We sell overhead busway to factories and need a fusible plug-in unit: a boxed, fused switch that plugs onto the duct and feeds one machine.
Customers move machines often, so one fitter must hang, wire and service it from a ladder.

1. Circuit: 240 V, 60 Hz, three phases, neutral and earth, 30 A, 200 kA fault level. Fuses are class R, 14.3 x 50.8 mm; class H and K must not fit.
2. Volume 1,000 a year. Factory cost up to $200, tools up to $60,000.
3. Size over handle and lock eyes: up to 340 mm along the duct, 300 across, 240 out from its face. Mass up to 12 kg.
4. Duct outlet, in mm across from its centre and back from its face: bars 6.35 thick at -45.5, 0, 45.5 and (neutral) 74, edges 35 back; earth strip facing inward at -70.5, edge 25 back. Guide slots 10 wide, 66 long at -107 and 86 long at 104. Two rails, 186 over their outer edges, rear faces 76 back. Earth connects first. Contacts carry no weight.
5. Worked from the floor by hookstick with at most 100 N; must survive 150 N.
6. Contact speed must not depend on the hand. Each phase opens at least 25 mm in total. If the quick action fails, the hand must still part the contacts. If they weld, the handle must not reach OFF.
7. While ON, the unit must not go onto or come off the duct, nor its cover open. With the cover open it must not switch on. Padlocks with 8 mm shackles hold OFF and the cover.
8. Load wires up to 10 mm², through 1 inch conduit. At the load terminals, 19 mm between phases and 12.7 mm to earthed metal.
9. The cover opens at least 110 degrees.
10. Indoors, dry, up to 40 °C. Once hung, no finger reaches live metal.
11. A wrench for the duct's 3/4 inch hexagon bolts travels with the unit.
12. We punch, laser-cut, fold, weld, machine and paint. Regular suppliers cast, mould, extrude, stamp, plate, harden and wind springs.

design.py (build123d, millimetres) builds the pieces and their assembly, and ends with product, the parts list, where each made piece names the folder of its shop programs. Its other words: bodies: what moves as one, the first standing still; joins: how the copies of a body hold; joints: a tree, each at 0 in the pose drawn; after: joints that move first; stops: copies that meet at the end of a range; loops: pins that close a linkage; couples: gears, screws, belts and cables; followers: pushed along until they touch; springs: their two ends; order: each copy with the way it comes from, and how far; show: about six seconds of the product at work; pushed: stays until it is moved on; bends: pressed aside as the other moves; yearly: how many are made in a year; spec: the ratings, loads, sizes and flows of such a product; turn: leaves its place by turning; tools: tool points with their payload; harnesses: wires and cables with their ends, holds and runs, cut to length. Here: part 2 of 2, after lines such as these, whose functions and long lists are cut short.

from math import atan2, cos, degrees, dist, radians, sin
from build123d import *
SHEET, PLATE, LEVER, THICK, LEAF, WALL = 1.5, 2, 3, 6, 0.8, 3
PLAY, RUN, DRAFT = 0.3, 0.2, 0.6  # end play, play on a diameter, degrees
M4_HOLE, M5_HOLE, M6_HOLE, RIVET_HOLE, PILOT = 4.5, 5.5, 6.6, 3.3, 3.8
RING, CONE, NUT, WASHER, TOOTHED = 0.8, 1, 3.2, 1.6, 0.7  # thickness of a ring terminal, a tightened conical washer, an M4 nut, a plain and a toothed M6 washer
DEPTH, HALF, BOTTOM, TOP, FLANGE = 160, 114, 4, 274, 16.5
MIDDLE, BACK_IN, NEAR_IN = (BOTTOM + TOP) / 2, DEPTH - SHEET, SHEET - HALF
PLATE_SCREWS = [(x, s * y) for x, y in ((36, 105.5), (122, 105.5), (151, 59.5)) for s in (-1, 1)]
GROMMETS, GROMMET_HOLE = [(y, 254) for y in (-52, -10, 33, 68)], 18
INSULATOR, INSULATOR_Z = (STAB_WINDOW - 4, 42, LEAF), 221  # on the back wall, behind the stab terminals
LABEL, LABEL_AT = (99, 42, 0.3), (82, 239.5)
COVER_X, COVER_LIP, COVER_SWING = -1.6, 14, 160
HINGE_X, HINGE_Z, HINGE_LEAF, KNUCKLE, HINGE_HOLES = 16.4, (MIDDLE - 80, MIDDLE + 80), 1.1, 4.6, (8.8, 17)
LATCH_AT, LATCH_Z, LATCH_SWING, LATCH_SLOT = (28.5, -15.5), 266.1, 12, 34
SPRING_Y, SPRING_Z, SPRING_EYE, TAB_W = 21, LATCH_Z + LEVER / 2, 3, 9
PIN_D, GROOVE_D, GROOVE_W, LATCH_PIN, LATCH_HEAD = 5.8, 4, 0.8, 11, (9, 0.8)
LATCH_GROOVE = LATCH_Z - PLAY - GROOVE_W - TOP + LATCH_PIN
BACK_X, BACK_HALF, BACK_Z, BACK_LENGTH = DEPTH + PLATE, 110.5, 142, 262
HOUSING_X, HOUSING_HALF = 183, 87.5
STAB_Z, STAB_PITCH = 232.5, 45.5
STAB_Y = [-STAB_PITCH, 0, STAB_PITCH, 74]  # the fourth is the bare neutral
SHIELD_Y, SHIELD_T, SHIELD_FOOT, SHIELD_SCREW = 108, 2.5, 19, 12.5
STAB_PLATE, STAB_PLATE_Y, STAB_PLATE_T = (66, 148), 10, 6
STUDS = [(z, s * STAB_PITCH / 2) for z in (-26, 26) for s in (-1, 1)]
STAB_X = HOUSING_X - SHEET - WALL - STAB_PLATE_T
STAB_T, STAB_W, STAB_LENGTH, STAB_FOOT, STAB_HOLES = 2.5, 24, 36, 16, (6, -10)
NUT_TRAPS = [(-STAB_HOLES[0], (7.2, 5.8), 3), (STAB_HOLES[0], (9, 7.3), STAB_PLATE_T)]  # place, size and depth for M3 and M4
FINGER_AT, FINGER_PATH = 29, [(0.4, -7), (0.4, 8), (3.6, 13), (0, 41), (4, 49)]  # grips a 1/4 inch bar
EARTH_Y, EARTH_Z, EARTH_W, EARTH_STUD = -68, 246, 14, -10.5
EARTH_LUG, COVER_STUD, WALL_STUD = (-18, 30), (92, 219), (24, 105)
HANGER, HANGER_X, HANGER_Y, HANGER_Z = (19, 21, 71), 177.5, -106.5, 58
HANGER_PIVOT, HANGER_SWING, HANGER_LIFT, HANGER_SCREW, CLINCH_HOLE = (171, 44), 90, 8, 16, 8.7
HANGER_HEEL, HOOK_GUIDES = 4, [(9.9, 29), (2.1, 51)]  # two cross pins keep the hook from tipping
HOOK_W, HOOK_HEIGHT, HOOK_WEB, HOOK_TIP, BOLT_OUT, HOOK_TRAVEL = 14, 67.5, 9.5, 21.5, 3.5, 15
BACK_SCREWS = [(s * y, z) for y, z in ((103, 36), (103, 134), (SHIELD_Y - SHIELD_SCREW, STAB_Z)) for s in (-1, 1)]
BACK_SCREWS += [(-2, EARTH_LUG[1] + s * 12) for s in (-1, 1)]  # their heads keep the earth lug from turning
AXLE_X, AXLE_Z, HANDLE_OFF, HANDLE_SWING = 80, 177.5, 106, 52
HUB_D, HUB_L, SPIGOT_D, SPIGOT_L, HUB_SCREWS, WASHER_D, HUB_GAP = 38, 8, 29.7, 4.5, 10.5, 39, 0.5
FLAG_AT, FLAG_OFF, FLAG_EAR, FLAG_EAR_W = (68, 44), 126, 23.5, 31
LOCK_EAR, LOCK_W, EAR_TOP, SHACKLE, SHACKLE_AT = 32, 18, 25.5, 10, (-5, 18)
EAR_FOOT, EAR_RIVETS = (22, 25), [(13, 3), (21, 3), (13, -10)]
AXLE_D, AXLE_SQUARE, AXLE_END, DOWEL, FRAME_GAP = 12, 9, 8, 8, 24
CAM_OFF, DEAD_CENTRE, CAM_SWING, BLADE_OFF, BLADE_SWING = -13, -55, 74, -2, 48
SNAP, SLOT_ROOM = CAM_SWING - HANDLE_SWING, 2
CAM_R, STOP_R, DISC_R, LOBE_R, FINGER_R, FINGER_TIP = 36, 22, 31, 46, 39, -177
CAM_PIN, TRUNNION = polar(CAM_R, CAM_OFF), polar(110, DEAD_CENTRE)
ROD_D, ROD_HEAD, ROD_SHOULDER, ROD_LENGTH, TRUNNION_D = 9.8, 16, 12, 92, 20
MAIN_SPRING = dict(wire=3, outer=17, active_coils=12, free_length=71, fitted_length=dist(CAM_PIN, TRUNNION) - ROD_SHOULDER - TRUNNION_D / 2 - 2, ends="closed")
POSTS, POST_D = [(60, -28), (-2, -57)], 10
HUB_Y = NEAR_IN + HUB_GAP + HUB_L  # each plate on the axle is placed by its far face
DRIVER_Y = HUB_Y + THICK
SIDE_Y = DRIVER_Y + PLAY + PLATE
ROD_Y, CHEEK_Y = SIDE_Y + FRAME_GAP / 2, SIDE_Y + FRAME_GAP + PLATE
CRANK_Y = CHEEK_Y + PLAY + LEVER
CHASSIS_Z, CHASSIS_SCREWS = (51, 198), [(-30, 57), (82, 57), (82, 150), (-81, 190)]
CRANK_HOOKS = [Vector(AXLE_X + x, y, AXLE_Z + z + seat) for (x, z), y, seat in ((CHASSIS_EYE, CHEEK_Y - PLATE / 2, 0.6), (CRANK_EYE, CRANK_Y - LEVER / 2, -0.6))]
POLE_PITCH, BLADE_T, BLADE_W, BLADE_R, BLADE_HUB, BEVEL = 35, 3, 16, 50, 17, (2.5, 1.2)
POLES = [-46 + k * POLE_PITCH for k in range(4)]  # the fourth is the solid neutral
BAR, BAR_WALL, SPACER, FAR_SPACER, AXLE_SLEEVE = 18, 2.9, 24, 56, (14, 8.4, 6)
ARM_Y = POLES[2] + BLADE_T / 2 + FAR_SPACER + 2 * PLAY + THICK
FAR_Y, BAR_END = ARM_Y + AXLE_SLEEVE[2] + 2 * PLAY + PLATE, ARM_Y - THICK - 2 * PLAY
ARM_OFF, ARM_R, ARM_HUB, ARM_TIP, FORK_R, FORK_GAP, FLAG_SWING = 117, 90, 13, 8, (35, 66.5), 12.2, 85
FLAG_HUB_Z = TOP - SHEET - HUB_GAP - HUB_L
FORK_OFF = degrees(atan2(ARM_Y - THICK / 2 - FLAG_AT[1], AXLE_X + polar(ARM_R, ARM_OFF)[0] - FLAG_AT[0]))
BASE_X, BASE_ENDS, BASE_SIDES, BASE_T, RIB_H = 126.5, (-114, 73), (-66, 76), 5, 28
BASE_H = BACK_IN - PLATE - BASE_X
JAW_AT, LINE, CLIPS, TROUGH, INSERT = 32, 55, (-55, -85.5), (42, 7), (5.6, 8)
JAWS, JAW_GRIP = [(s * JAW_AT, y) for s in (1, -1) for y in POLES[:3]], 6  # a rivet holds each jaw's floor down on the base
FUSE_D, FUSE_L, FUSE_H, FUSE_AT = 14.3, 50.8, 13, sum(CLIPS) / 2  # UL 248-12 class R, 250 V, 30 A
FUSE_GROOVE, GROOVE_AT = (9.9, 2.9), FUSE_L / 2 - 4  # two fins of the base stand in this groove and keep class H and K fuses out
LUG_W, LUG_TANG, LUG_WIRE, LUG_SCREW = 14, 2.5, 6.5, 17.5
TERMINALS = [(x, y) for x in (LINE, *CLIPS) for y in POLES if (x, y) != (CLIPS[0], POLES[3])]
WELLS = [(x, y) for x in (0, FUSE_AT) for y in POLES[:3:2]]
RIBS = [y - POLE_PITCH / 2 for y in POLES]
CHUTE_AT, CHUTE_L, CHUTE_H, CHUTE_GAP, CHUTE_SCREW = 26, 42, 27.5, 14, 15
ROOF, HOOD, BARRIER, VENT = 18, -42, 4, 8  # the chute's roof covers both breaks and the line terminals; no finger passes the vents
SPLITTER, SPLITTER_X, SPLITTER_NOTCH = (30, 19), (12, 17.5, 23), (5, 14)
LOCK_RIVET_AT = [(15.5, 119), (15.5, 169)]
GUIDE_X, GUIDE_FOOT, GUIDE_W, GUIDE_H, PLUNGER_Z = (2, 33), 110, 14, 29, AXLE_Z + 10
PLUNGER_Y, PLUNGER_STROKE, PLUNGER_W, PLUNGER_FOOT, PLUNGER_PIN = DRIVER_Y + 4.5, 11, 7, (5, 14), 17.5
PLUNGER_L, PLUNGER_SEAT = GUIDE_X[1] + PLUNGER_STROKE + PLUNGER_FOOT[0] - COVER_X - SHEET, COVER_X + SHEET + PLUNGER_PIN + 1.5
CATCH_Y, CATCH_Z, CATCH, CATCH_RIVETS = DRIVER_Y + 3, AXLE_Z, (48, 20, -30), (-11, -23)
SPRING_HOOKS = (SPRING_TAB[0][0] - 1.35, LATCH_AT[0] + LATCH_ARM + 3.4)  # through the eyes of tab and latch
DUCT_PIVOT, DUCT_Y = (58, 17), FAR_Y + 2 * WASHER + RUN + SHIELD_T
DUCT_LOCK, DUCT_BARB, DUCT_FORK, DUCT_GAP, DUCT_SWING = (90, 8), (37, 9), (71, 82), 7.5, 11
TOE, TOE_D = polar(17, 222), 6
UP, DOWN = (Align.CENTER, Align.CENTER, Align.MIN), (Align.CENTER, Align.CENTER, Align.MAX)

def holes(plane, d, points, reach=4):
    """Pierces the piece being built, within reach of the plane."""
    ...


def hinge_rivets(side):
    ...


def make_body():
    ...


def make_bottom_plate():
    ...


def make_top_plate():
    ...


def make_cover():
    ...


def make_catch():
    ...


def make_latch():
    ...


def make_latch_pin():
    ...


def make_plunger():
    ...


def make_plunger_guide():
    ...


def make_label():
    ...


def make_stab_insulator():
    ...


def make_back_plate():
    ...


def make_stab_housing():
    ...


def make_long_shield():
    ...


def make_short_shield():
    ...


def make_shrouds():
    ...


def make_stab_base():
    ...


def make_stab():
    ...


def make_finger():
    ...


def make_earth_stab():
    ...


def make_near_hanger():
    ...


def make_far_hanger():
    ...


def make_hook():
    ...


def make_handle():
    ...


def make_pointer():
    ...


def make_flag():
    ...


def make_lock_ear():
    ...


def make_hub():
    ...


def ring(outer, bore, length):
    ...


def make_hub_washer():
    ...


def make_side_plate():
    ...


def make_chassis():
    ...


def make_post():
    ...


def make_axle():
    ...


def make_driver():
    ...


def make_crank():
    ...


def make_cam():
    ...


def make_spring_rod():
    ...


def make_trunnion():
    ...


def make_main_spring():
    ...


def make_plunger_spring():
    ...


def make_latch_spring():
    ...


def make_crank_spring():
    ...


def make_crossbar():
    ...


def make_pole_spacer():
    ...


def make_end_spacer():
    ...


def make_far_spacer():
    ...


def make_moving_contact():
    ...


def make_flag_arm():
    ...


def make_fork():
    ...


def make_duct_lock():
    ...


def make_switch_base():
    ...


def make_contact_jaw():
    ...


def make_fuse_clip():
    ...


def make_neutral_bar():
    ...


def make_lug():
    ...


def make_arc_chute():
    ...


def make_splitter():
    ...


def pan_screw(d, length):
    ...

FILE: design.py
def socket_screw(profile, key):
    """The profile runs from the rim of the top face down to the tip."""
    with BuildPart() as part:
        with BuildSketch(Plane.XZ):
            Polygon((0, profile[0][1]), *profile, (0, profile[-1][1]), align=None)
        revolve(axis=Axis.Z)
        with BuildSketch(Plane.XY.offset(profile[0][1])):
            RegularPolygon(key / 2, 6, major_radius=False)
        extrude(amount=-0.7 * key, mode=Mode.SUBTRACT)
    return part.part


def button_screw(d, length):
    return socket_screw([(0.38 * d, 0.55 * d), (0.86 * d, 0.22 * d), (d / 2 + 2.25, 0.4), (d / 2 + 2.25, 0), (d / 2, 0), (d / 2, -length)], d - 2)


def hexagon(flats, high, d, length=0):
    """A bolt, or a nut if it has no length."""
    with BuildPart() as part:
        with BuildSketch():
            RegularPolygon(flats / 2, 6, major_radius=False)
        extrude(amount=high)
        Cylinder(d / 2, length, align=DOWN) if length else Hole(d / 2)
    return part.part


def rivet(grip, d=3):
    with BuildPart() as part:
        Cylinder(d / 2, grip, align=DOWN)
        with Locations((0, 0, 0), (0, 0, -grip - 0.6 * d)):
            Cylinder(0.87 * d, 0.6 * d, align=UP)
        rims = part.edges().sort_by(Axis.Z)
        fillet([rims[0], rims[-1]], 0.56 * d)
    return part.part


def blind_rivet(grip):
    with BuildPart() as part:
        Cylinder(3.35, 1.3, align=UP)
        fillet(part.edges().sort_by(Axis.Z)[-1], 1.2)
        Cylinder(1.6, grip, align=DOWN)
        with Locations((0, 0, -grip)):
            Cone(1.8, 2.3, 3.2, align=DOWN)
        Hole(1)
    return part.part


def spring_pin(d, length, taper):
    with BuildPart() as part:
        Cylinder(d / 2, length, align=DOWN)
        chamfer(part.edges().filter_by(GeomType.CIRCLE), taper, 0.1 * d)
        Hole(0.3 * d)
        Box(0.12 * d, d, length, align=(Align.CENTER, Align.MAX, Align.MAX), mode=Mode.SUBTRACT)
    return part.part


def hinge_leaf(side):
    with BuildPart() as part:
        with Locations((side * 8.75, 0)):
            Box(12.5, 50, HINGE_LEAF, align=UP)
        with GridLocations(0, 20, 1, 3 if side > 0 else 2):
            with Locations((side * 1.25, 0)):
                Box(2.5, 9.85, HINGE_LEAF, align=UP)
            with Locations((0, 0, KNUCKLE / 2)):
                Cylinder(KNUCKLE / 2, 9.85, rotation=(90, 0, 0))
        with Locations((0, 0, KNUCKLE / 2)):
            Cylinder(1.2 if side > 0 else 1.23, 49.85, rotation=(90, 0, 0), mode=Mode.ADD if side > 0 else Mode.SUBTRACT)
        holes(Plane.XY, RIVET_HOLE, [(side * HINGE_HOLES[0], s * HINGE_HOLES[1]) for s in (-1, 1)])
    return part.part


def make_fuse():
    with BuildPart() as part:
        Cylinder(6.7, FUSE_L)
        with Locations((0, 0, FUSE_L * 3 / 8), (0, 0, -FUSE_L * 3 / 8)):
            Cylinder(FUSE_D / 2, FUSE_L / 4)
        with Locations((0, 0, GROOVE_AT - FUSE_GROOVE[1] / 2)):
            add(ring(FUSE_D, *FUSE_GROOVE), mode=Mode.SUBTRACT)
    return part.part


def make_grommet():
    with BuildPart() as part:
        with Locations((0, 0, 1), (0, 0, -SHEET - 1)):
            Cylinder(11.5, 2)
        fillet(part.edges(), 0.8)
        Cylinder(GROMMET_HOLE / 2, SHEET, align=DOWN)
        Hole(7)
    return part.part


def make_clinch_nut():
    with BuildPart() as part:
        Cylinder(5.5, 4, align=UP)
        Cylinder(CLINCH_HOLE / 2, 0.9, align=DOWN)
        Hole(3)
    return part.part


# Places: each turns a piece's z toward the cover, the busway, the near wall or the far wall
def to_cover(x, y, z):
    return Location((x, y, z), (0, -90, 0))


def to_busway(x, y, z):
    return Location((x, y, z), (0, 90, 0))


def to_near(x, y, z):
    return Location((x, y, z), (90, 0, 0))


def to_far(x, y, z):
    return Location((x, y, z), (-90, 0, 0))


def on_axle(y, angle=0, at=(0, 0)):
    return to_near(AXLE_X + at[0], y, AXLE_Z + at[1]) * Rot(0, 0, angle)


def on_flag(z, angle=FLAG_OFF):
    return Location((*FLAG_AT, z), (0, 0, angle))


def on_base(along, y, high=0, angle=0):
    return to_cover(BASE_X - high, y, AXLE_Z + along) * Rot(0, 0, angle)


ROD_ANGLE = degrees(atan2(TRUNNION[1] - CAM_PIN[1], TRUNNION[0] - CAM_PIN[0]))
ROD = Location((AXLE_X + CAM_PIN[0], ROD_Y, AXLE_Z + CAM_PIN[1]), (0, 90 - ROD_ANGLE, 0))
SPRING_SEATS = [ROD * Pos(0, 0, ROD_SHOULDER + z) for z in (0, MAIN_SPRING["fitted_length"])]
EARTH_SEATS = [(HOUSING_X - 2 * SHEET, EARTH_Y + EARTH_STUD, EARTH_Z), (BACK_IN - LUG_TANG, *EARTH_LUG)]
BONDS = [to_near(WALL_STUD[0], HALF, WALL_STUD[1]), to_busway(COVER_X, *COVER_STUD)]
HANGERS = [Location((HANGER_X, HANGER_Y, HANGER_Z)), Location((HANGER_X, -HANGER_Y, HANGER_Z), (0, 0, 180))]
BOLTS = [place * Pos(0, -BOLT_OUT) for place in HANGERS]
PIVOTS = [way(HANGER_PIVOT[0], s * HOUSING_HALF, HANGER_PIVOT[1]) for way, s in ((to_near, -1), (to_far, 1))]

if __name__ == "__main__":
    stabs = [to_busway(STAB_X, y, STAB_Z) for y in STAB_Y]
    studs = [(y, STAB_Z + z) for z, y in STUDS]
    hubs = [on_axle(HUB_Y, HANDLE_OFF + 90), on_flag(FLAG_HUB_Z)]
    pointer = on_axle(HUB_Y - HUB_L - SPIGOT_L, HANDLE_OFF)
    lock_ear = on_flag(TOP) * Pos(LOCK_EAR, SHACKLE_AT[0])
    plunger = Location((COVER_X + SHEET, PLUNGER_Y, PLUNGER_Z - THICK / 2))
    duct_pin = on_axle(FAR_Y - PLATE + LATCH_PIN, at=DUCT_PIVOT)
    chute = Location((AXLE_X - ROOF, POLES[1], AXLE_Z + CHUTE_AT), (0, DRAFT, 0)) * Pos(ROOF, 0)
    lugs = [*[on_base(CLIPS[1], y, -LUG_TANG, 180) for y in POLES], to_cover(BACK_IN, *EARTH_LUG) * Rot(0, 0, 90)]
    terminals = [on_base(x, y, RING * (x == LINE) + LEAF * (x != LINE or y == POLES[3])) for x, y in TERMINALS]
    stab_terminals = [to_cover(STAB_X - STAB_T - RING, y + STAB_HOLES[1], STAB_Z - STAB_HOLES[0]) for y in STAB_Y]
    tapping, m4_nut, e_clip = pan_screw(4.8, 9.5), hexagon(7, NUT, 4), ring(9, GROOVE_D, 0.7)
    stab, finger, jaw, clip, lug, splitter, blade = make_stab(), make_finger(), make_contact_jaw(), make_fuse_clip(), make_lug(), make_splitter(), make_moving_contact()
    assembly = Compound(children=[
        Location() * make_body(),  # Body-1
        *[to_busway(DEPTH, y, z) * make_grommet() for y, z in GROMMETS],  # Grommet
        Location((0, 0, BOTTOM)) * make_bottom_plate(),  # Bottom plate-1
        Location((0, 0, TOP - SHEET)) * make_top_plate(),  # Top plate-1
        *[Location((x, y, z), (turn, 0, 0)) * tapping for z, turn in ((TOP, 0), (BOTTOM, 180)) for x, y in PLATE_SCREWS],  # Plate screw
        to_near(LABEL_AT[0], -HALF, LABEL_AT[1]) * make_label(),  # Label-1
        to_busway(COVER_X, 0, MIDDLE) * make_cover(),  # Cover-1
        Location((COVER_X + SHEET, CATCH_Y, CATCH_Z)) * make_catch(),  # Catch-1
        *[to_cover(COVER_X, CATCH_Y, CATCH_Z + z) * rivet(SHEET + PLATE) for z in CATCH_RIVETS],  # Catch rivet
        *[to_far(HINGE_X, HALF, z) * hinge_leaf(1) for z in HINGE_Z],  # Hinge fixed leaf
        *[to_far(HINGE_X, HALF, z) * hinge_leaf(-1) for z in HINGE_Z],  # Hinge moving leaf
        *[to_far(x, HALF + HINGE_LEAF + SHEET * (s < 0), z) * rivet(SHEET + HINGE_LEAF) for s in (-1, 1) for x, z in hinge_rivets(s)],  # Hinge rivet
        Location((*LATCH_AT, LATCH_Z)) * make_latch(),  # Latch-1
        Location((*LATCH_AT, TOP - LATCH_PIN)) * make_latch_pin(),  # Latch pin-1
        *[Location((*LATCH_AT, TOP - SHEET - k * WASHER)) * ring(12, 6.4, WASHER) for k in (1, 2)],  # Latch washer
        Location((*LATCH_AT, TOP - LATCH_PIN + LATCH_GROOVE + 0.1)) * e_clip,  # Retaining clip-1
        to_busway(SPRING_HOOKS[0], SPRING_Y, SPRING_Z) * make_latch_spring(),  # Latch spring-1
        Location((0, NEAR_IN, PLUNGER_Z)) * make_plunger_guide(),  # Plunger guide-1
        *[to_near(x, -HALF, z) * blind_rivet(SHEET + PLATE) for x, z in LOCK_RIVET_AT],  # Guide rivet
        plunger * make_plunger(),  # Plunger-1
        plunger * Pos(PLUNGER_PIN, 0, THICK / 2 + 7) * spring_pin(3, 14, 0.6),  # Plunger pin-1
        to_busway(PLUNGER_SEAT, PLUNGER_Y, PLUNGER_Z) * make_plunger_spring(),  # Plunger spring-1
        Location(Plane.YZ.offset(DEPTH)) * Pos(0, INSULATOR_Z) * make_stab_insulator(),  # Stab insulator-1
        Location(Plane.YZ.offset(DEPTH)) * make_back_plate(),  # Back plate-1
        *[to_cover(BACK_IN, y, z) * tapping for y, z in BACK_SCREWS],  # Back screw
        to_cover(HOUSING_X, 0, BACK_Z) * make_stab_housing(),  # Stab housing-1
        Location((BACK_X, -SHIELD_Y, STAB_Z)) * make_long_shield(),  # Long shield-1
        Location((BACK_X, SHIELD_Y, STAB_Z), (180, 0, 0)) * make_short_shield(),  # Short shield-1
        to_busway(HOUSING_X - SHEET, 0, STAB_Z) * make_shrouds(),  # Shrouds-1
        to_busway(STAB_X, 0, STAB_Z) * make_stab_base(),  # Stab base-1
        *[to_cover(HOUSING_X, y, z) * Cylinder(2, 16, align=UP) for y, z in studs],  # Stud
        *[to_cover(STAB_X, y, z) * m4_nut for y, z in studs],  # Stud nut
        *[place * stab for place in stabs],  # Stab
        *[place * Rot(0, 0, a) * Pos(0, STAB_T / 2, FINGER_AT) * finger for place in stabs for a in (0, 180)],  # Finger
        *[place * to_near(s * STAB_HOLES[0], -STAB_T / 2 - LEAF, FINGER_AT) * rivet(STAB_T + 2 * LEAF) for place in stabs for s in (-1, 1)],  # Finger rivet
        *[place * Location((-STAB_HOLES[0], STAB_HOLES[1], -STAB_T), (180, 0, 0)) * socket_screw([(3.36, 0), (1.5, -1.86), (1.5, -8)], 2) for place in stabs],  # Stab screw
        *[place * Pos(-STAB_HOLES[0], STAB_HOLES[1], STAB_PLATE_T - NUT_TRAPS[0][2]) * hexagon(5.5, 2.4, 3) for place in stabs],  # Stab nut
        *[place * Pos(*STAB_HOLES) * m4_nut for place in stabs],  # Stab terminal nut
        *[place * Pos(0, 0, CONE) * pan_screw(4, 8) for place in stab_terminals],  # Stab terminal screw
        to_busway(HOUSING_X - SHEET, EARTH_Y, EARTH_Z) * make_earth_stab(),  # Earth stab-1
        *[to_cover(x, *seat[1:]) * Cylinder(2, 12, align=UP) for x, seat in zip((HOUSING_X, DEPTH), EARTH_SEATS)],  # Earth stud
        *[to_cover(x - lift, y, z) * m4_nut for x, y, z in EARTH_SEATS for lift in (0, NUT + RING)],  # Earth nut
        *[place * Cylinder(2, 12, align=UP) for place in BONDS],  # Bond stud
        *[place * Pos(0, 0, SHEET + lift) * m4_nut for place in BONDS for lift in (0, NUT + RING)],  # Bond nut
        HANGERS[0] * make_near_hanger(),  # Near hanger-1
        HANGERS[1] * make_far_hanger(),  # Far hanger-1
        *[place * Location((0, 0, -SHEET), (180, 0, 0)) * make_clinch_nut() for place in PIVOTS],  # Clinch nut
        *[place * Pos(0, 0, PLATE) * button_screw(6, HANGER_SCREW) for place in PIVOTS],  # Hanger screw
        *[place * Location((0, 0, -TOOTHED), (180, 0, 0)) * hexagon(10, 4, 6, 60) for place in BOLTS],  # Hook bolt
        *[place * Pos(0, 0, -TOOTHED) * ring(11, 6.4, TOOTHED) for place in BOLTS],  # Lock washer
        *[place * Pos(0, 0, PLATE + 0.1) * ring(11, 5.96, 0.6) for place in BOLTS],  # Bolt retainer
        *[place * Pos(0, 0, PLATE + 0.7) * make_hook() for place in BOLTS],  # Hook
        *[place * to_busway(10, y, z) * Rot(0, 0, 180 * (y > HOOK_WEB - BOLT_OUT)) * spring_pin(4, 20, 0.75) for place in HANGERS for y, z in HOOK_GUIDES],  # Hook guide
        *[place * make_hub() for place in hubs],  # Hub
        *[place * make_hub_washer() for place in (on_axle(-HALF), on_flag(TOP))],  # Hub washer
        *[place * Pos(s * HUB_SCREWS, 0, HUB_L + SPIGOT_L + PLATE) * socket_screw([(3.9, 5), (4.25, 4.6), (4.25, 0), (2.5, 0), (2.5, -20)], 4) for place in hubs for s in (-1, 1)],  # Hub screw
        pointer * make_pointer(),  # Pointer-1
        pointer * Pos(0, 0, PLATE) * make_handle(),  # Handle-1
        pointer * Pos(0, 0, PLATE + LEVER) * pan_screw(6, 16),  # Handle screw-1
        on_flag(FLAG_HUB_Z + HUB_L + SPIGOT_L) * make_flag(),  # Flag-1
        on_flag(FLAG_HUB_Z - THICK, FORK_OFF) * make_fork(),  # Fork-1
        lock_ear * make_lock_ear(),  # Lock ear-1
        *[lock_ear * Pos(x, y, LEVER) * rivet(SHEET + LEVER, 4) for x, y in EAR_RIVETS],  # Ear rivet
        Location((AXLE_X, 0, AXLE_Z)) * make_chassis(),  # Chassis-1
        *[to_cover(BACK_IN - PLATE, y, z) * tapping for y, z in CHASSIS_SCREWS],  # Chassis screw
        on_axle(SIDE_Y) * make_side_plate(),  # Side plate-1
        *[on_axle(CHEEK_Y - PLATE, at=at) * make_post() for at in POSTS],  # Post
        *[way(AXLE_X + x, y, AXLE_Z + z) * button_screw(5, 8) for way, y in ((to_far, CHEEK_Y), (to_near, SIDE_Y - PLATE)) for x, z in POSTS],  # Post screw
        to_far(AXLE_X, HUB_Y, AXLE_Z) * Rot(0, 0, -HANDLE_OFF) * make_axle(),  # Axle-1
        on_axle(DRIVER_Y) * make_driver(),  # Driver-1
        *[on_axle(y, CAM_OFF) * make_cam() for y in (CHEEK_Y - PLATE - 0.5, SIDE_Y + 0.5 + LEVER)],  # Cam
        on_axle(CRANK_Y + PLAY, at=CAM_PIN) * Cylinder(DOWEL / 2, 35, align=UP),  # Cam pin-1
        on_axle(CRANK_Y + PLAY, at=(0, STOP_R)) * Cylinder(DOWEL / 2, 35, align=UP),  # Stop pin-1
        ROD * make_spring_rod(),  # Spring rod-1
        SPRING_SEATS[0] * make_main_spring(),  # Main spring-1
        SPRING_SEATS[1] * ring(20, 10.5, 2),  # Spring seat-1
        on_axle(ROD_Y, ROD_ANGLE, TRUNNION) * make_trunnion(),  # Trunnion-1
        on_axle(CRANK_Y) * make_crank(),  # Crank-1
        Location(Plane(CRANK_HOOKS[0], (1, 0, 0), CRANK_HOOKS[1] - CRANK_HOOKS[0])) * Rot(0, 0, 90) * make_crank_spring(),  # Crank spring-1
        on_axle(BAR_END, BLADE_OFF) * make_crossbar(),  # Crossbar-1
        on_axle(POLES[0] - BLADE_T / 2, BLADE_OFF) * make_end_spacer(),  # End spacer-1
        *[on_axle(y - BLADE_T / 2, BLADE_OFF) * make_pole_spacer() for y in POLES[1:3]],  # Pole spacer
        on_axle(BAR_END, BLADE_OFF) * make_far_spacer(),  # Far spacer-1
        *[on_axle(y, BLADE_OFF) * blade for y in POLES[:3]],  # Moving contact
        on_axle(ARM_Y, ARM_OFF) * make_flag_arm(),  # Flag arm-1
        to_far(AXLE_X + TOE[0], ARM_Y - THICK, AXLE_Z + TOE[1]) * Cylinder(TOE_D / 2, 22, align=UP),  # Toe pin-1
        on_axle(FAR_Y - PLATE - PLAY) * ring(*AXLE_SLEEVE),  # Axle sleeve-1
        on_axle(DUCT_Y, at=DUCT_PIVOT) * make_duct_lock(),  # Duct lock-1
        duct_pin * make_latch_pin(),  # Latch pin-2
        *[on_axle(y, at=DUCT_PIVOT) * ring(12, 6.4, WASHER) for y in (FAR_Y + WASHER, FAR_Y + 2 * WASHER)],  # Pivot washer
        duct_pin * Pos(0, 0, LATCH_GROOVE + 0.1) * e_clip,  # Retaining clip-2
        on_base(0, 0) * make_switch_base(),  # Switch base-1
        *[on_base(x, y, BASE_T - BASE_H) * pan_screw(4.8, 13) for x, y in WELLS],  # Base screw
        *[on_base(x, y, -LEAF, a) * jaw for x, a in ((JAW_AT, 0), (-JAW_AT, 180)) for y in POLES[:3]],  # Contact jaw
        *[to_busway(BASE_X + JAW_GRIP, y, AXLE_Z + x) * blind_rivet(JAW_GRIP) for x, y in JAWS],  # Jaw rivet
        *[on_base(x, y, 0, a) * clip for x, a in zip(CLIPS, (0, 180)) for y in POLES[:3]],  # Fuse clip
        *[Location((BASE_X - FUSE_H, y, AXLE_Z + FUSE_AT)) * make_fuse() for y in POLES[:3]],  # Fuse
        on_base(0, POLES[3]) * make_neutral_bar(),  # Neutral bar-1
        *[place * lug for place in lugs],  # Lug
        *[place * Pos(LUG_SCREW, 0, 20) * socket_screw([(3, 0), (3, -11), (2, -12)], 3) for place in lugs],  # Lug screw
        *[place * ring(9, 4.3, CONE) for place in terminals + stab_terminals],  # Conical washer
        *[place * Pos(0, 0, CONE) * pan_screw(4, 12) for place in terminals],  # Terminal screw
        *[on_base(x, y, -INSERT[1] - (LUG_TANG if x == CLIPS[1] else LEAF * (y != POLES[3]))) * ring(INSERT[0], 4, INSERT[1]) for x, y in TERMINALS],  # Terminal insert
        chute * make_arc_chute(),  # Arc chute-1
        *[chute * to_cover(x, y - POLES[1], CHUTE_L - SPLITTER[0]) * splitter for y in POLES[:3] for x in SPLITTER_X],  # Splitter
        *[to_cover(AXLE_X - ROOF - BARRIER + 0.25, y, AXLE_Z + CHUTE_AT + CHUTE_SCREW) * pan_screw(4.2, 16) for y in RIBS[1:3]],  # Chute screw
    ])


def some(name, last, first=1):
    return [f"{name}-{k}" for k in range(first, last + 1)]


def put(copies, way=None, travel=40):
    step = {"put": [copies] if isinstance(copies, str) else copies}
    return step | {"from": way, "travel": travel} if way else step


def group(name, *steps):
    return {"group": name, "steps": list(steps)}


def made(material, finish, *names, **more):
    return {name: {"folder": name.lower().replace(" ", "_"), "material": material, "finish": finish, **more} for name in names}


def bought(what, *names, **more):
    return {name: {"bought": what, **more} for name in names}


def joint(name, kind, on, at, axis, span=None, **more):
    return {"name": name, "type": kind, "on": on, "moves": name, "at": list(at), "axis": axis, **({"range": span} if span else {}), **more}


def lead(net, colour, after, start, end, run, name="lead"):
    return {"name": f"{net} {name}", "after": after, "ends": {"a": {"by": "ring M4", "row": FRONT, **start}, "b": {"by": "ring M4", "row": FRONT, **end}},
            "runs": [{"via": ["a", *run, "b"], "dressed": net != "PE"}], "wires": [[net, "a.1", "b.1", f"AWG8 {colour} 600 V", 30]]}


FRONT, REAR, NEAR, FAR, ABOVE, BELOW = [-1, 0, 0], [1, 0, 0], [0, -1, 0], [0, 1, 0], [0, 0, 1], [0, 0, -1]
SIDES = [(1, "Near", NEAR), (2, "Far", FAR)]
PAINT, ZINC = "#a3ad9c paint", "zinc steel"
product = {
    "name": "Fusible busway plug-in unit, 30 A, 240 V",
    "yearly": 1000,
    "pieces": {
        **made("steel DC01", PAINT, "Body", "Bottom plate", "Top plate", "Cover", "Back plate", "Stab housing"),
        **made("structural steel S355", PAINT, "Long shield", "Short shield"),
        **made("steel DC01", ZINC, "Latch", "Pointer", "Hub washer", "Splitter"),
        **made("structural steel S355", ZINC, "Catch", "Plunger", "Plunger guide", "Near hanger", "Far hanger", "Handle", "Flag", "Lock ear", "Fork",
               "Chassis", "Side plate", "Driver", "Cam", "Crank", "Flag arm", "Duct lock"),
        **made("free-cutting steel 11SMnPb30", ZINC, "Latch pin", "Hub", "Post", "Spring rod", "Trunnion"),
        **made("alloy steel 42CrMo4", ZINC, "Axle"), **made("steel C45", ZINC, "Hook"),
        **made("spring steel", "steel", "Main spring", "Plunger spring", "Latch spring", "Crank spring"),
        **made("BMC", "black plastic", "Shrouds", "Switch base"),
        **made("BMC", "grey plastic", "Arc chute"),
        **made("GPO-3 laminate", "#8c2a20 plastic", "Stab base"),
        **made("G10 laminate", "#8c2a20 plastic", "Crossbar", "Pole spacer", "End spacer", "Far spacer"),
        **made("copper ETP", "silver", "Stab", "Moving contact", "Neutral bar"),
        **made("phosphor bronze", "silver", "Finger", "Contact jaw", "Fuse clip", flexible=True),
        **made("brass C260", "tin", "Earth stab"),
        **made("aluminium 6101-T6", "tin", "Lug"),
        **made("aluminium 1050-H14", "aluminium", "Label"),
        **made("vulcanised fibre", "grey plastic", "Stab insulator"),
        **bought("TAPPING 4.8x9.5", "Plate screw", "Back screw", "Chassis screw"),
        **bought("TAPPING 4.8x13", "Base screw"), **bought("ISO7380 M6x16", "Hanger screw", finish=ZINC), **bought("CLINCH M6", "Clinch nut"),
        **bought("TAPPING 4.2x16", "Chute screw"), **bought("ISO7380 M5x8", "Post screw"),
        **bought("ISO7045 M4x12", "Terminal screw"), **bought("ISO7045 M4x8", "Stab terminal screw"), **bought("ISO7045 M6x16", "Handle screw"),
        **bought("ISO4762 M5x20", "Hub screw", finish=ZINC), **bought("ISO10642 M3x8", "Stab screw"), **bought("ISO4026 M6x12", "Lug screw"), **bought("ISO4017 M6x60", "Hook bolt"),
        **bought("ISO4032 M4", "Stud nut", "Earth nut", "Bond nut", "Stab terminal nut"),
        **bought("STUD M4x16", "Stud"), **bought("STUD M4x12", "Earth stud", "Bond stud"),
        **bought("knurled brass press-in insert for thermosets, M4, 5.6 x 8", "Terminal insert", material="brass", finish="brass",
                 threads=[{"male": False, "d": 4, "pitch": 0.7, "from": [0, 0, INSERT[1]], "to": [0, 0, 0]}]),
        **bought("rubber grommet for a 18 mm hole, 18 x 14, 1.5 mm panel", "Grommet", material="rubber", finish="black rubber", grams=1.56, flexible=True),
        **bought("round spacer M8 x 6, bore 8.4, outside 14, nylon", "Axle sleeve", material="PA6", finish="white plastic"),
        **bought("toothed lock washer DIN 6797 A M6, 6.4 x 11 x 0.7", "Lock washer", material="spring steel", finish=ZINC),
        **bought("ISO2338 6x22", "Toe pin"), **bought("ISO4032 M3", "Stab nut"), **bought("ISO7089 M6", "Latch washer", "Pivot washer"), **bought("ISO7089 M10", "Spring seat"),
        **bought("ISO2338 8x35", "Cam pin", "Stop pin"), **bought("DIN6799 4", "Retaining clip"), **bought("RIVET 3x4.1", "Finger rivet", finish="copper"),
        **bought("conical washer DIN 6796 M4, 4.3 x 9 x 1", "Conical washer", material="spring steel", finish="steel"),
        **bought("slotted spring pin ISO 8752 4 x 20, heavy duty, 11.24 kN", "Hook guide", material="spring steel", finish="steel"),
        **bought("slotted spring pin ISO 8752 3 x 14, heavy duty, 6.32 kN", "Plunger pin", material="spring steel", finish="steel"),
        **bought("push-on retaining washer for M6", "Bolt retainer", material="spring steel", finish=ZINC),
        **bought("RIVET 3x3.5", "Catch rivet"), **bought("RIVET 4x4.5", "Ear rivet"), **bought("RIVET 3x2.6", "Hinge rivet"),
        **bought("steel blind rivet 3.2 x 8, dome, zinc steel, grip 3 to 5", "Guide rivet", material="mild steel", finish=PAINT, set=True),
        **bought("steel blind rivet 3.2 x 10, dome, zinc steel, grip 5 to 6.5", "Jaw rivet", material="mild steel", finish=ZINC, set=True),
        **bought("steel hinge 50 x 30 x 1.1 with plain rivet holes", "Hinge fixed leaf", "Hinge moving leaf", material=ZINC, finish=ZINC),
        **bought("cartridge fuse class RK5, 30 A 250 V, 200 kA, 14.3 x 50.8", "Fuse", material="brass", finish="brass", grams=22),  # brass caps on a sand-filled fibre tube
    },
    "bodies": {
        "frame": ["Body-1"],
        "cover": ["Cover-1", "Catch-1", *some("Catch rivet", 2), *some("Hinge moving leaf", 2), *some("Hinge rivet", 4), "Bond stud-2", *some("Bond nut", 4, 3)],
        "latch": ["Latch-1"],
        "plunger": ["Plunger-1", "Plunger pin-1"],
        "handle": ["Handle-1", "Handle screw-1", "Pointer-1", "Hub-1", *some("Hub screw", 2), "Driver-1", "Axle-1", "Flag arm-1", "Toe pin-1"],
        "duct lock": ["Duct lock-1"],
        "snap": [*some("Cam", 2), "Cam pin-1"],
        "trunnion": ["Trunnion-1", "Spring seat-1"],
        "rod": ["Spring rod-1"],
        "contacts": ["Crank-1", "Crossbar-1", "End spacer-1", *some("Pole spacer", 2), "Far spacer-1", *some("Moving contact", 3)],
        "flag": ["Flag-1", "Hub-2", *some("Hub screw", 4, 3), "Fork-1"],
        **{f"bolt {k}": [f"Hook bolt-{k}", f"Bolt retainer-{k}"] for k in (1, 2)},
        **{f"hook {k}": [f"Hook-{k}"] for k in (1, 2)},
        **{f"hanger {k}": [f"{side} hanger-1", f"Lock washer-{k}", *some("Hook guide", 2 * k, 2 * k - 1)] for k, side, _ in SIDES},
        **{f"hanger screw {k}": [f"Hanger screw-{k}"] for k in (1, 2)},
    },
    "joins": [  # handle, hub, post and stab screws also get thread-locking compound
        *[[piece, "Back plate-1", "weld"] for piece in ("Stab housing-1", "Long shield-1", "Short shield-1")],  # short MIG fillets
        *[[stud, "Stab housing-1", "press"] for stud in [*some("Stud", 4), "Earth stud-1", *some("Clinch nut", 2)]], ["Earth stud-2", "Body-1", "press"],
        ["Bond stud-1", "Body-1", "press"], ["Bond stud-2", "Cover-1", "press"], ["Label-1", "Body-1", "glue"], ["Stab insulator-1", "Body-1", "glue"],
        *[[copy, "Plunger guide-1", "stake"] for copy in some("Guide rivet", 2)],  # a mandrel swells the blind end
        *[[f"Jaw rivet-{k}", f"Contact jaw-{k}", "stake"] for k in range(1, 7)],
        *[["Cam pin-1", cam, "press"] for cam in some("Cam", 2)], *[["Stop pin-1", plate, "press"] for plate in ("Chassis-1", "Side plate-1")],
        *[[f"Bolt retainer-{k}", f"Hook bolt-{k}", "press"] for k in (1, 2)],  # its teeth catch in the thread
        *[[insert, "Switch base-1", "press"] for insert in some("Terminal insert", 11)], *[[grommet, "Body-1", "snap"] for grommet in some("Grommet", 4)], ["Toe pin-1", "Flag arm-1", "press"],
        *[[f"Hook guide-{k}", "Near hanger-1" if k < 3 else "Far hanger-1", "press"] for k in range(1, 5)], ["Plunger pin-1", "Plunger-1", "press"],
        *[[f"Fuse clip-{k + 1}", f"Fuse-{k % 3 + 1}", "clamp"] for k in range(6)],
    ],

    "joints": [
        joint("latch", "hinge", "frame", (*LATCH_AT, LATCH_Z), BELOW, [0, LATCH_SWING]),
        joint("cover", "hinge", "frame", (HINGE_X, HALF + KNUCKLE / 2, MIDDLE), BELOW, [0, COVER_SWING], after={"latch": LATCH_SWING}, holds_by="hand"),
        joint("plunger", "slide", "frame", (0, PLUNGER_Y, PLUNGER_Z), FRONT, [0, PLUNGER_STROKE]),
        joint("handle", "hinge", "frame", (AXLE_X, -HALF, AXLE_Z), FAR, [0, HANDLE_SWING], after={"snap": 0}),
        joint("snap", "hinge", "handle", (AXLE_X, ROD_Y, AXLE_Z), FAR, [0, SNAP], after={"handle": HANDLE_SWING}),  # how far the spring has run the cam ahead
        joint("trunnion", "hinge", "frame", on_axle(ROD_Y, at=TRUNNION).position, FAR),
        joint("rod", "slide", "trunnion", ROD.position, list(ROD.z_axis.direction)),
        joint("contacts", "hinge", "frame", (AXLE_X, 0, AXLE_Z), FAR, [0, BLADE_SWING]),
        joint("flag", "hinge", "frame", (*FLAG_AT, TOP), BELOW, [0, FLAG_SWING]),
        joint("duct lock", "hinge", "frame", on_axle(DUCT_Y, at=DUCT_PIVOT).position, FAR, [0, DUCT_SWING]),
        *[joint(f"hanger screw {k}", "screw", "frame", PIVOTS[k - 1].position, out, [0, 360 * HANGER_SCREW], pitch=1, comes_out=True) for k, _, out in SIDES],
        *[joint(f"hanger {k}", "turn-slide", "frame", PIVOTS[k - 1].position, out, {"slide": [0, HANGER_LIFT], "turn": sorted([0, out[1] * HANGER_SWING])},
                after={f"hanger screw {k}": 360 * HANGER_LIFT}, holds_by=[f"Hanger screw-{k}", f"{side} hanger-1"]) for k, side, out in SIDES],
        *[joint(f"bolt {k}", "hinge", f"hanger {k}", place.position, BELOW, [0, 360 * HOOK_TRAVEL]) for k, place in enumerate(BOLTS, 1)],
        *[joint(f"hook {k}", "slide", f"hanger {k}", place.position, ABOVE, [0, HOOK_TRAVEL]) for k, place in enumerate(BOLTS, 1)],  # the guided travel; no stop ends it
    ],
    "loops": [{"between": ["rod", "snap"], "at": ROD.position, "axis": FAR}],
    "couples": [{"follows": f"hook {k}", "drive": f"bolt {k}", "ratio": 1 / 360, "between": [f"Hook-{k}", f"Hook bolt-{k}"]} for k in (1, 2)],
    "followers": [
        {"joint": "plunger", "between": ["Plunger-1", "Cover-1"], "toward": 1},
        {"joint": "contacts", "between": ["Crank-1", "Cam pin-1"], "pushed": True},
        {"joint": "flag", "between": ["Fork-1", "Flag arm-1"], "pushed": True},
        {"joint": "duct lock", "between": ["Duct lock-1", "Toe pin-1"], "pushed": True},
    ],
    "stops": [{"joint": name, "at": at, "between": pair} for name, ends, pair in (
        ("handle", (0, HANDLE_SWING), ["Driver-1", "Stop pin-1"]), ("snap", (0, SNAP), ["Cam pin-1", "Driver-1"]),
        ("latch", (0, LATCH_SWING), ["Latch-1", "Top plate-1"]), ("cover", (0,), ["Cover-1", "Body-1"]),
        ("cover", (COVER_SWING,), ["Hinge rivet-1", "Hinge rivet-5"])) for at in ends],
    "bends": [[f"Contact jaw-{k + 1}", f"Moving contact-{k % 3 + 1}"] for k in range(6)],  # jaws and blades get contact grease, the toggle's pivots bearing grease
    "springs": [
        {"copy": "Main spring-1", "from": ["rod", SPRING_SEATS[0].position], "to": ["trunnion", SPRING_SEATS[1].position]},
        {"copy": "Plunger spring-1", "from": ["plunger", [PLUNGER_SEAT, PLUNGER_Y, PLUNGER_Z]], "to": ["frame", [GUIDE_X[1] - PLATE, PLUNGER_Y, PLUNGER_Z]]},
        {"copy": "Latch spring-1", "from": ["frame", [SPRING_HOOKS[0], SPRING_Y, SPRING_Z]], "to": ["latch", [SPRING_HOOKS[1], SPRING_Y, SPRING_Z]]},
        {"copy": "Crank spring-1", "from": ["frame", CRANK_HOOKS[0]], "to": ["contacts", CRANK_HOOKS[1]]},
    ],
    "order": [
        *[group(f"stab {k}", put(f"Stab-{k}"), put(f"Finger-{2 * k - 1}", FAR), put(f"Finger-{2 * k}", NEAR), put(some("Finger rivet", 2 * k, 2 * k - 1), NEAR)) for k in range(1, 5)],
        group("stabs", put("Stab base-1"), *[put(f"@stab {k}", ABOVE, 60) for k in range(1, 5)],
              put(some("Stab nut", 4) + some("Stab terminal nut", 4), REAR, 90), put(some("Stab screw", 4) + some("Conical washer", 15, 12), FRONT), put(some("Stab terminal screw", 4), FRONT)),
        group("back", put("Stab housing-1"), put([*some("Stud", 4), "Earth stud-1"], REAR), put("Clinch nut-1", FAR), put("Clinch nut-2", NEAR),
              put("Back plate-1", FRONT), put(["Long shield-1", "Short shield-1"], REAR),
              put("Shrouds-1", FRONT, 110), put("@stabs", FRONT, 110), put(some("Stud nut", 4), FRONT), put("Earth stab-1", FRONT, 110), put("Earth nut-1", FRONT), put("Earth nut-2", FRONT)),
        *[group(f"hanger {k}", put(f"{side} hanger-1"), put(f"Lock washer-{k}", BELOW), put(f"Hook bolt-{k}", BELOW, 90), put(f"Bolt retainer-{k}", ABOVE, 90),
                put(f"Hook-{k}", ABOVE, 90), put(some("Hook guide", 2 * k, 2 * k - 1), REAR)) for k, side, _ in SIDES],
        group("base", put("Switch base-1"), put(some("Terminal insert", 11), FRONT, 80), put(some("Contact jaw", 6) + some("Lug", 4), FRONT, 70), put([*some("Fuse clip", 6), "Neutral bar-1"], FRONT, 70),
              put(some("Conical washer", 11), FRONT, 70), put(some("Terminal screw", 11) + some("Lug screw", 4), FRONT, 80), put(some("Jaw rivet", 6), REAR)),
        group("crossbar", put("Crossbar-1"), put("Crank-1", NEAR), put("End spacer-1", FAR, 180),
              *[put(f"{name}-{k}", FAR, 180) for k in (1, 2) for name in ("Moving contact", "Pole spacer")], put("Moving contact-3", FAR, 80), put("Far spacer-1", FAR, 80)),
        group("toggle", put("Cam-1"), put("Cam pin-1", NEAR), put("Spring rod-1", NEAR), put("Cam-2", NEAR),
              *[put(copy, list(ROD.z_axis.direction), 90) for copy in ("Main spring-1", "Spring seat-1", "Trunnion-1")]),
        group("driver", put("Driver-1"), put("Axle-1", FAR)),
        group("flag arm", put("Flag arm-1"), put("Toe pin-1", FAR)),
        group("switch", put("Chassis-1"), put("Latch pin-2", NEAR), put(some("Post", 2), NEAR), put(some("Post screw", 2), FAR), put("@base", FRONT, 130), put(some("Base screw", 4), FRONT, 130),
              put("@crossbar", FRONT, 110), put("Stop pin-1", NEAR), put("@toggle", NEAR, 50), put("Side plate-1", NEAR), put(some("Post screw", 4, 3), NEAR),
              put("Axle sleeve-1", FRONT), put("@flag arm", FRONT, 60), put("@driver", NEAR, 220), *[put(copy, FAR) for copy in (*some("Pivot washer", 2), "Duct lock-1", "Retaining clip-2")], put("Crank spring-1", FRONT)),
        group("interlock", put("Plunger guide-1"), put("Plunger spring-1", FAR), put("Plunger-1", REAR, 50), put("Plunger pin-1", ABOVE)),
        group("chute", put("Arc chute-1"), put(some("Splitter", 9), ABOVE)),
        group("top", put("Top plate-1"), put(["Lock ear-1", "Hub washer-2", "Latch pin-1"], ABOVE), put(some("Ear rivet", 3), ABOVE),
              *[put(copy, BELOW) for copy in (*some("Latch washer", 2), "Latch-1", "Retaining clip-1", "Latch spring-1", "Hub-2", "Fork-1")],
              put("Flag-1", ABOVE), put(some("Hub screw", 4, 3), ABOVE)),
        group("cover", put("Cover-1"), put("Catch-1", REAR), put(some("Catch rivet", 2), FRONT),
              put(some("Hinge moving leaf", 2) + some("Hinge fixed leaf", 2), NEAR), put(some("Hinge rivet", 4), FAR), put("Bond stud-2", FRONT), put("Bond nut-3", REAR), put("Bond nut-4", REAR)),
        put("Body-1"), put(["Earth stud-2", *some("Grommet", 4), "Stab insulator-1"], REAR), put("Bond stud-1", FAR), put("Bond nut-1", NEAR), put("Bond nut-2", NEAR),
        put("@back", REAR), put(some("Back screw", 8), FRONT, 180),
        *[step for k, _, out in SIDES for step in (put(f"@hanger {k}", REAR), put(f"Hanger screw-{k}", out))],
        put("Lug-5", FRONT, 180), put(["Earth nut-3", "Lug screw-5"], FRONT, 180), put("Earth nut-4", FRONT, 180),
        {"put": ["Hub-1"], "path": [[0, 20, 0], [-120, 0, 0]]}, put("@switch", FRONT, 180), put(some("Chassis screw", 4), FRONT, 180),
        put(["Hub washer-1", "Label-1"], NEAR), put("Pointer-1", NEAR), put(some("Hub screw", 2), NEAR),
        put("@interlock", FRONT, 60), put(some("Guide rivet", 2), NEAR), put("@chute", FRONT, 120), put(some("Chute screw", 2), FRONT, 120),
        {"put": ["@top"], "path": [[0, 0, 7], [0, -14, 0], [0, 0, 40]]}, put(some("Plate screw", 6), ABOVE), put("Bottom plate-1", BELOW), put(some("Plate screw", 12, 7), BELOW),
        put(some("Fuse", 3), FRONT, 160),
        put("@cover", FRONT, 80), put(some("Hinge rivet", 8, 5), FAR),
        put("Handle-1", NEAR), put("Handle screw-1", NEAR, 50),
    ],
    "harnesses": [  # a screw or outer nut that is already on comes off again for its ring terminal
        *[lead(net, colour, "Chassis screw-1",
               {"on": f"Stab-{k + 1}", "at": [STAB_X - STAB_T, STAB_Y[k] + STAB_HOLES[1], STAB_Z - STAB_HOLES[0]], "out": ABOVE, "after": "Stab terminal screw-1"},
               {"on": f"Contact jaw-{k + 1}" if k < 3 else "Neutral bar-1", "at": [BASE_X - LEAF * (k == 3), POLES[k], AXLE_Z + LINE], "out": ABOVE},
               [63, [DEPTH - SHEET / 2, *GROMMETS[k]], [BASE_X + 12, POLES[k], GROMMETS[k][1] + 6]])
          for k, (net, colour) in enumerate([("L1", "black"), ("L2", "red"), ("L3", "blue"), ("N", "white")])],
        lead("PE", "green-yellow", "Earth nut-3", {"on": "Earth stud-1", "at": Vector(EARTH_SEATS[0]) - (NUT, 0, 0), "out": BELOW},
             {"on": "Earth stud-2", "at": Vector(EARTH_SEATS[1]) - (NUT, 0, 0), "out": NEAR}, [250, [172, -75, 180], [172, -70, 120], [172, -64, 60], [165, -60, 33]]),
        lead("PE", "green-yellow flex", "Hinge rivet-5",
             *[{"on": f"Bond stud-{k}", "at": (place * Pos(0, 0, SHEET + NUT)).position, "out": out, "row": place.z_axis.direction} for k, place, out in zip((1, 2), BONDS, (ABOVE, BELOW))],
             [130], "cover bond"),
    ],
    "show": [
        {"move": {f"hanger screw {k}": 360 for k in (1, 2)}, "seconds": 0.2}, {"move": {f"hanger {k}.turn": out[1] * HANGER_SWING for k, _, out in SIDES}, "seconds": 0.8},
        {"move": {f"hanger screw {k}": 0 for k in (1, 2)}, "seconds": 0.2},
        *[{"move": {"handle": handle, "snap": snap}, "seconds": seconds} for handle, snap, seconds in (
            (45, 0, 0.8), (45, SNAP, 0.1), (HANDLE_SWING, SNAP, 0.3), (15, SNAP, 0.8), (15, 0, 0.1), (0, 0, 0.3))],
        {"move": {"latch": LATCH_SWING}, "seconds": 0.3}, {"move": {"cover": 110}, "seconds": 1.3}, {"move": {"cover": 0}, "seconds": 1.1}, {"move": {"latch": 0}, "seconds": 0.2},
    ],
    "spec": {"volts": 240, "amps": 30, "hz": 60, "ka": 200, "bil_kv": 6, "watts_lost": 15, "cooling": "AN", "ip": 20, "grams": 9800,
             "mates": [[clip, "holder 14x51", [BASE_X - FUSE_H, y, AXLE_Z + FUSE_AT], ABOVE] for clip, y in zip(some("Fuse clip", 3), POLES)],
             "swap": {"pull": FRONT, "grip": "Body-1", "release": "bolt 1", "live": False, "tools": True},
             "loads": [{"joint": "handle", "newtons": 150}]},
}
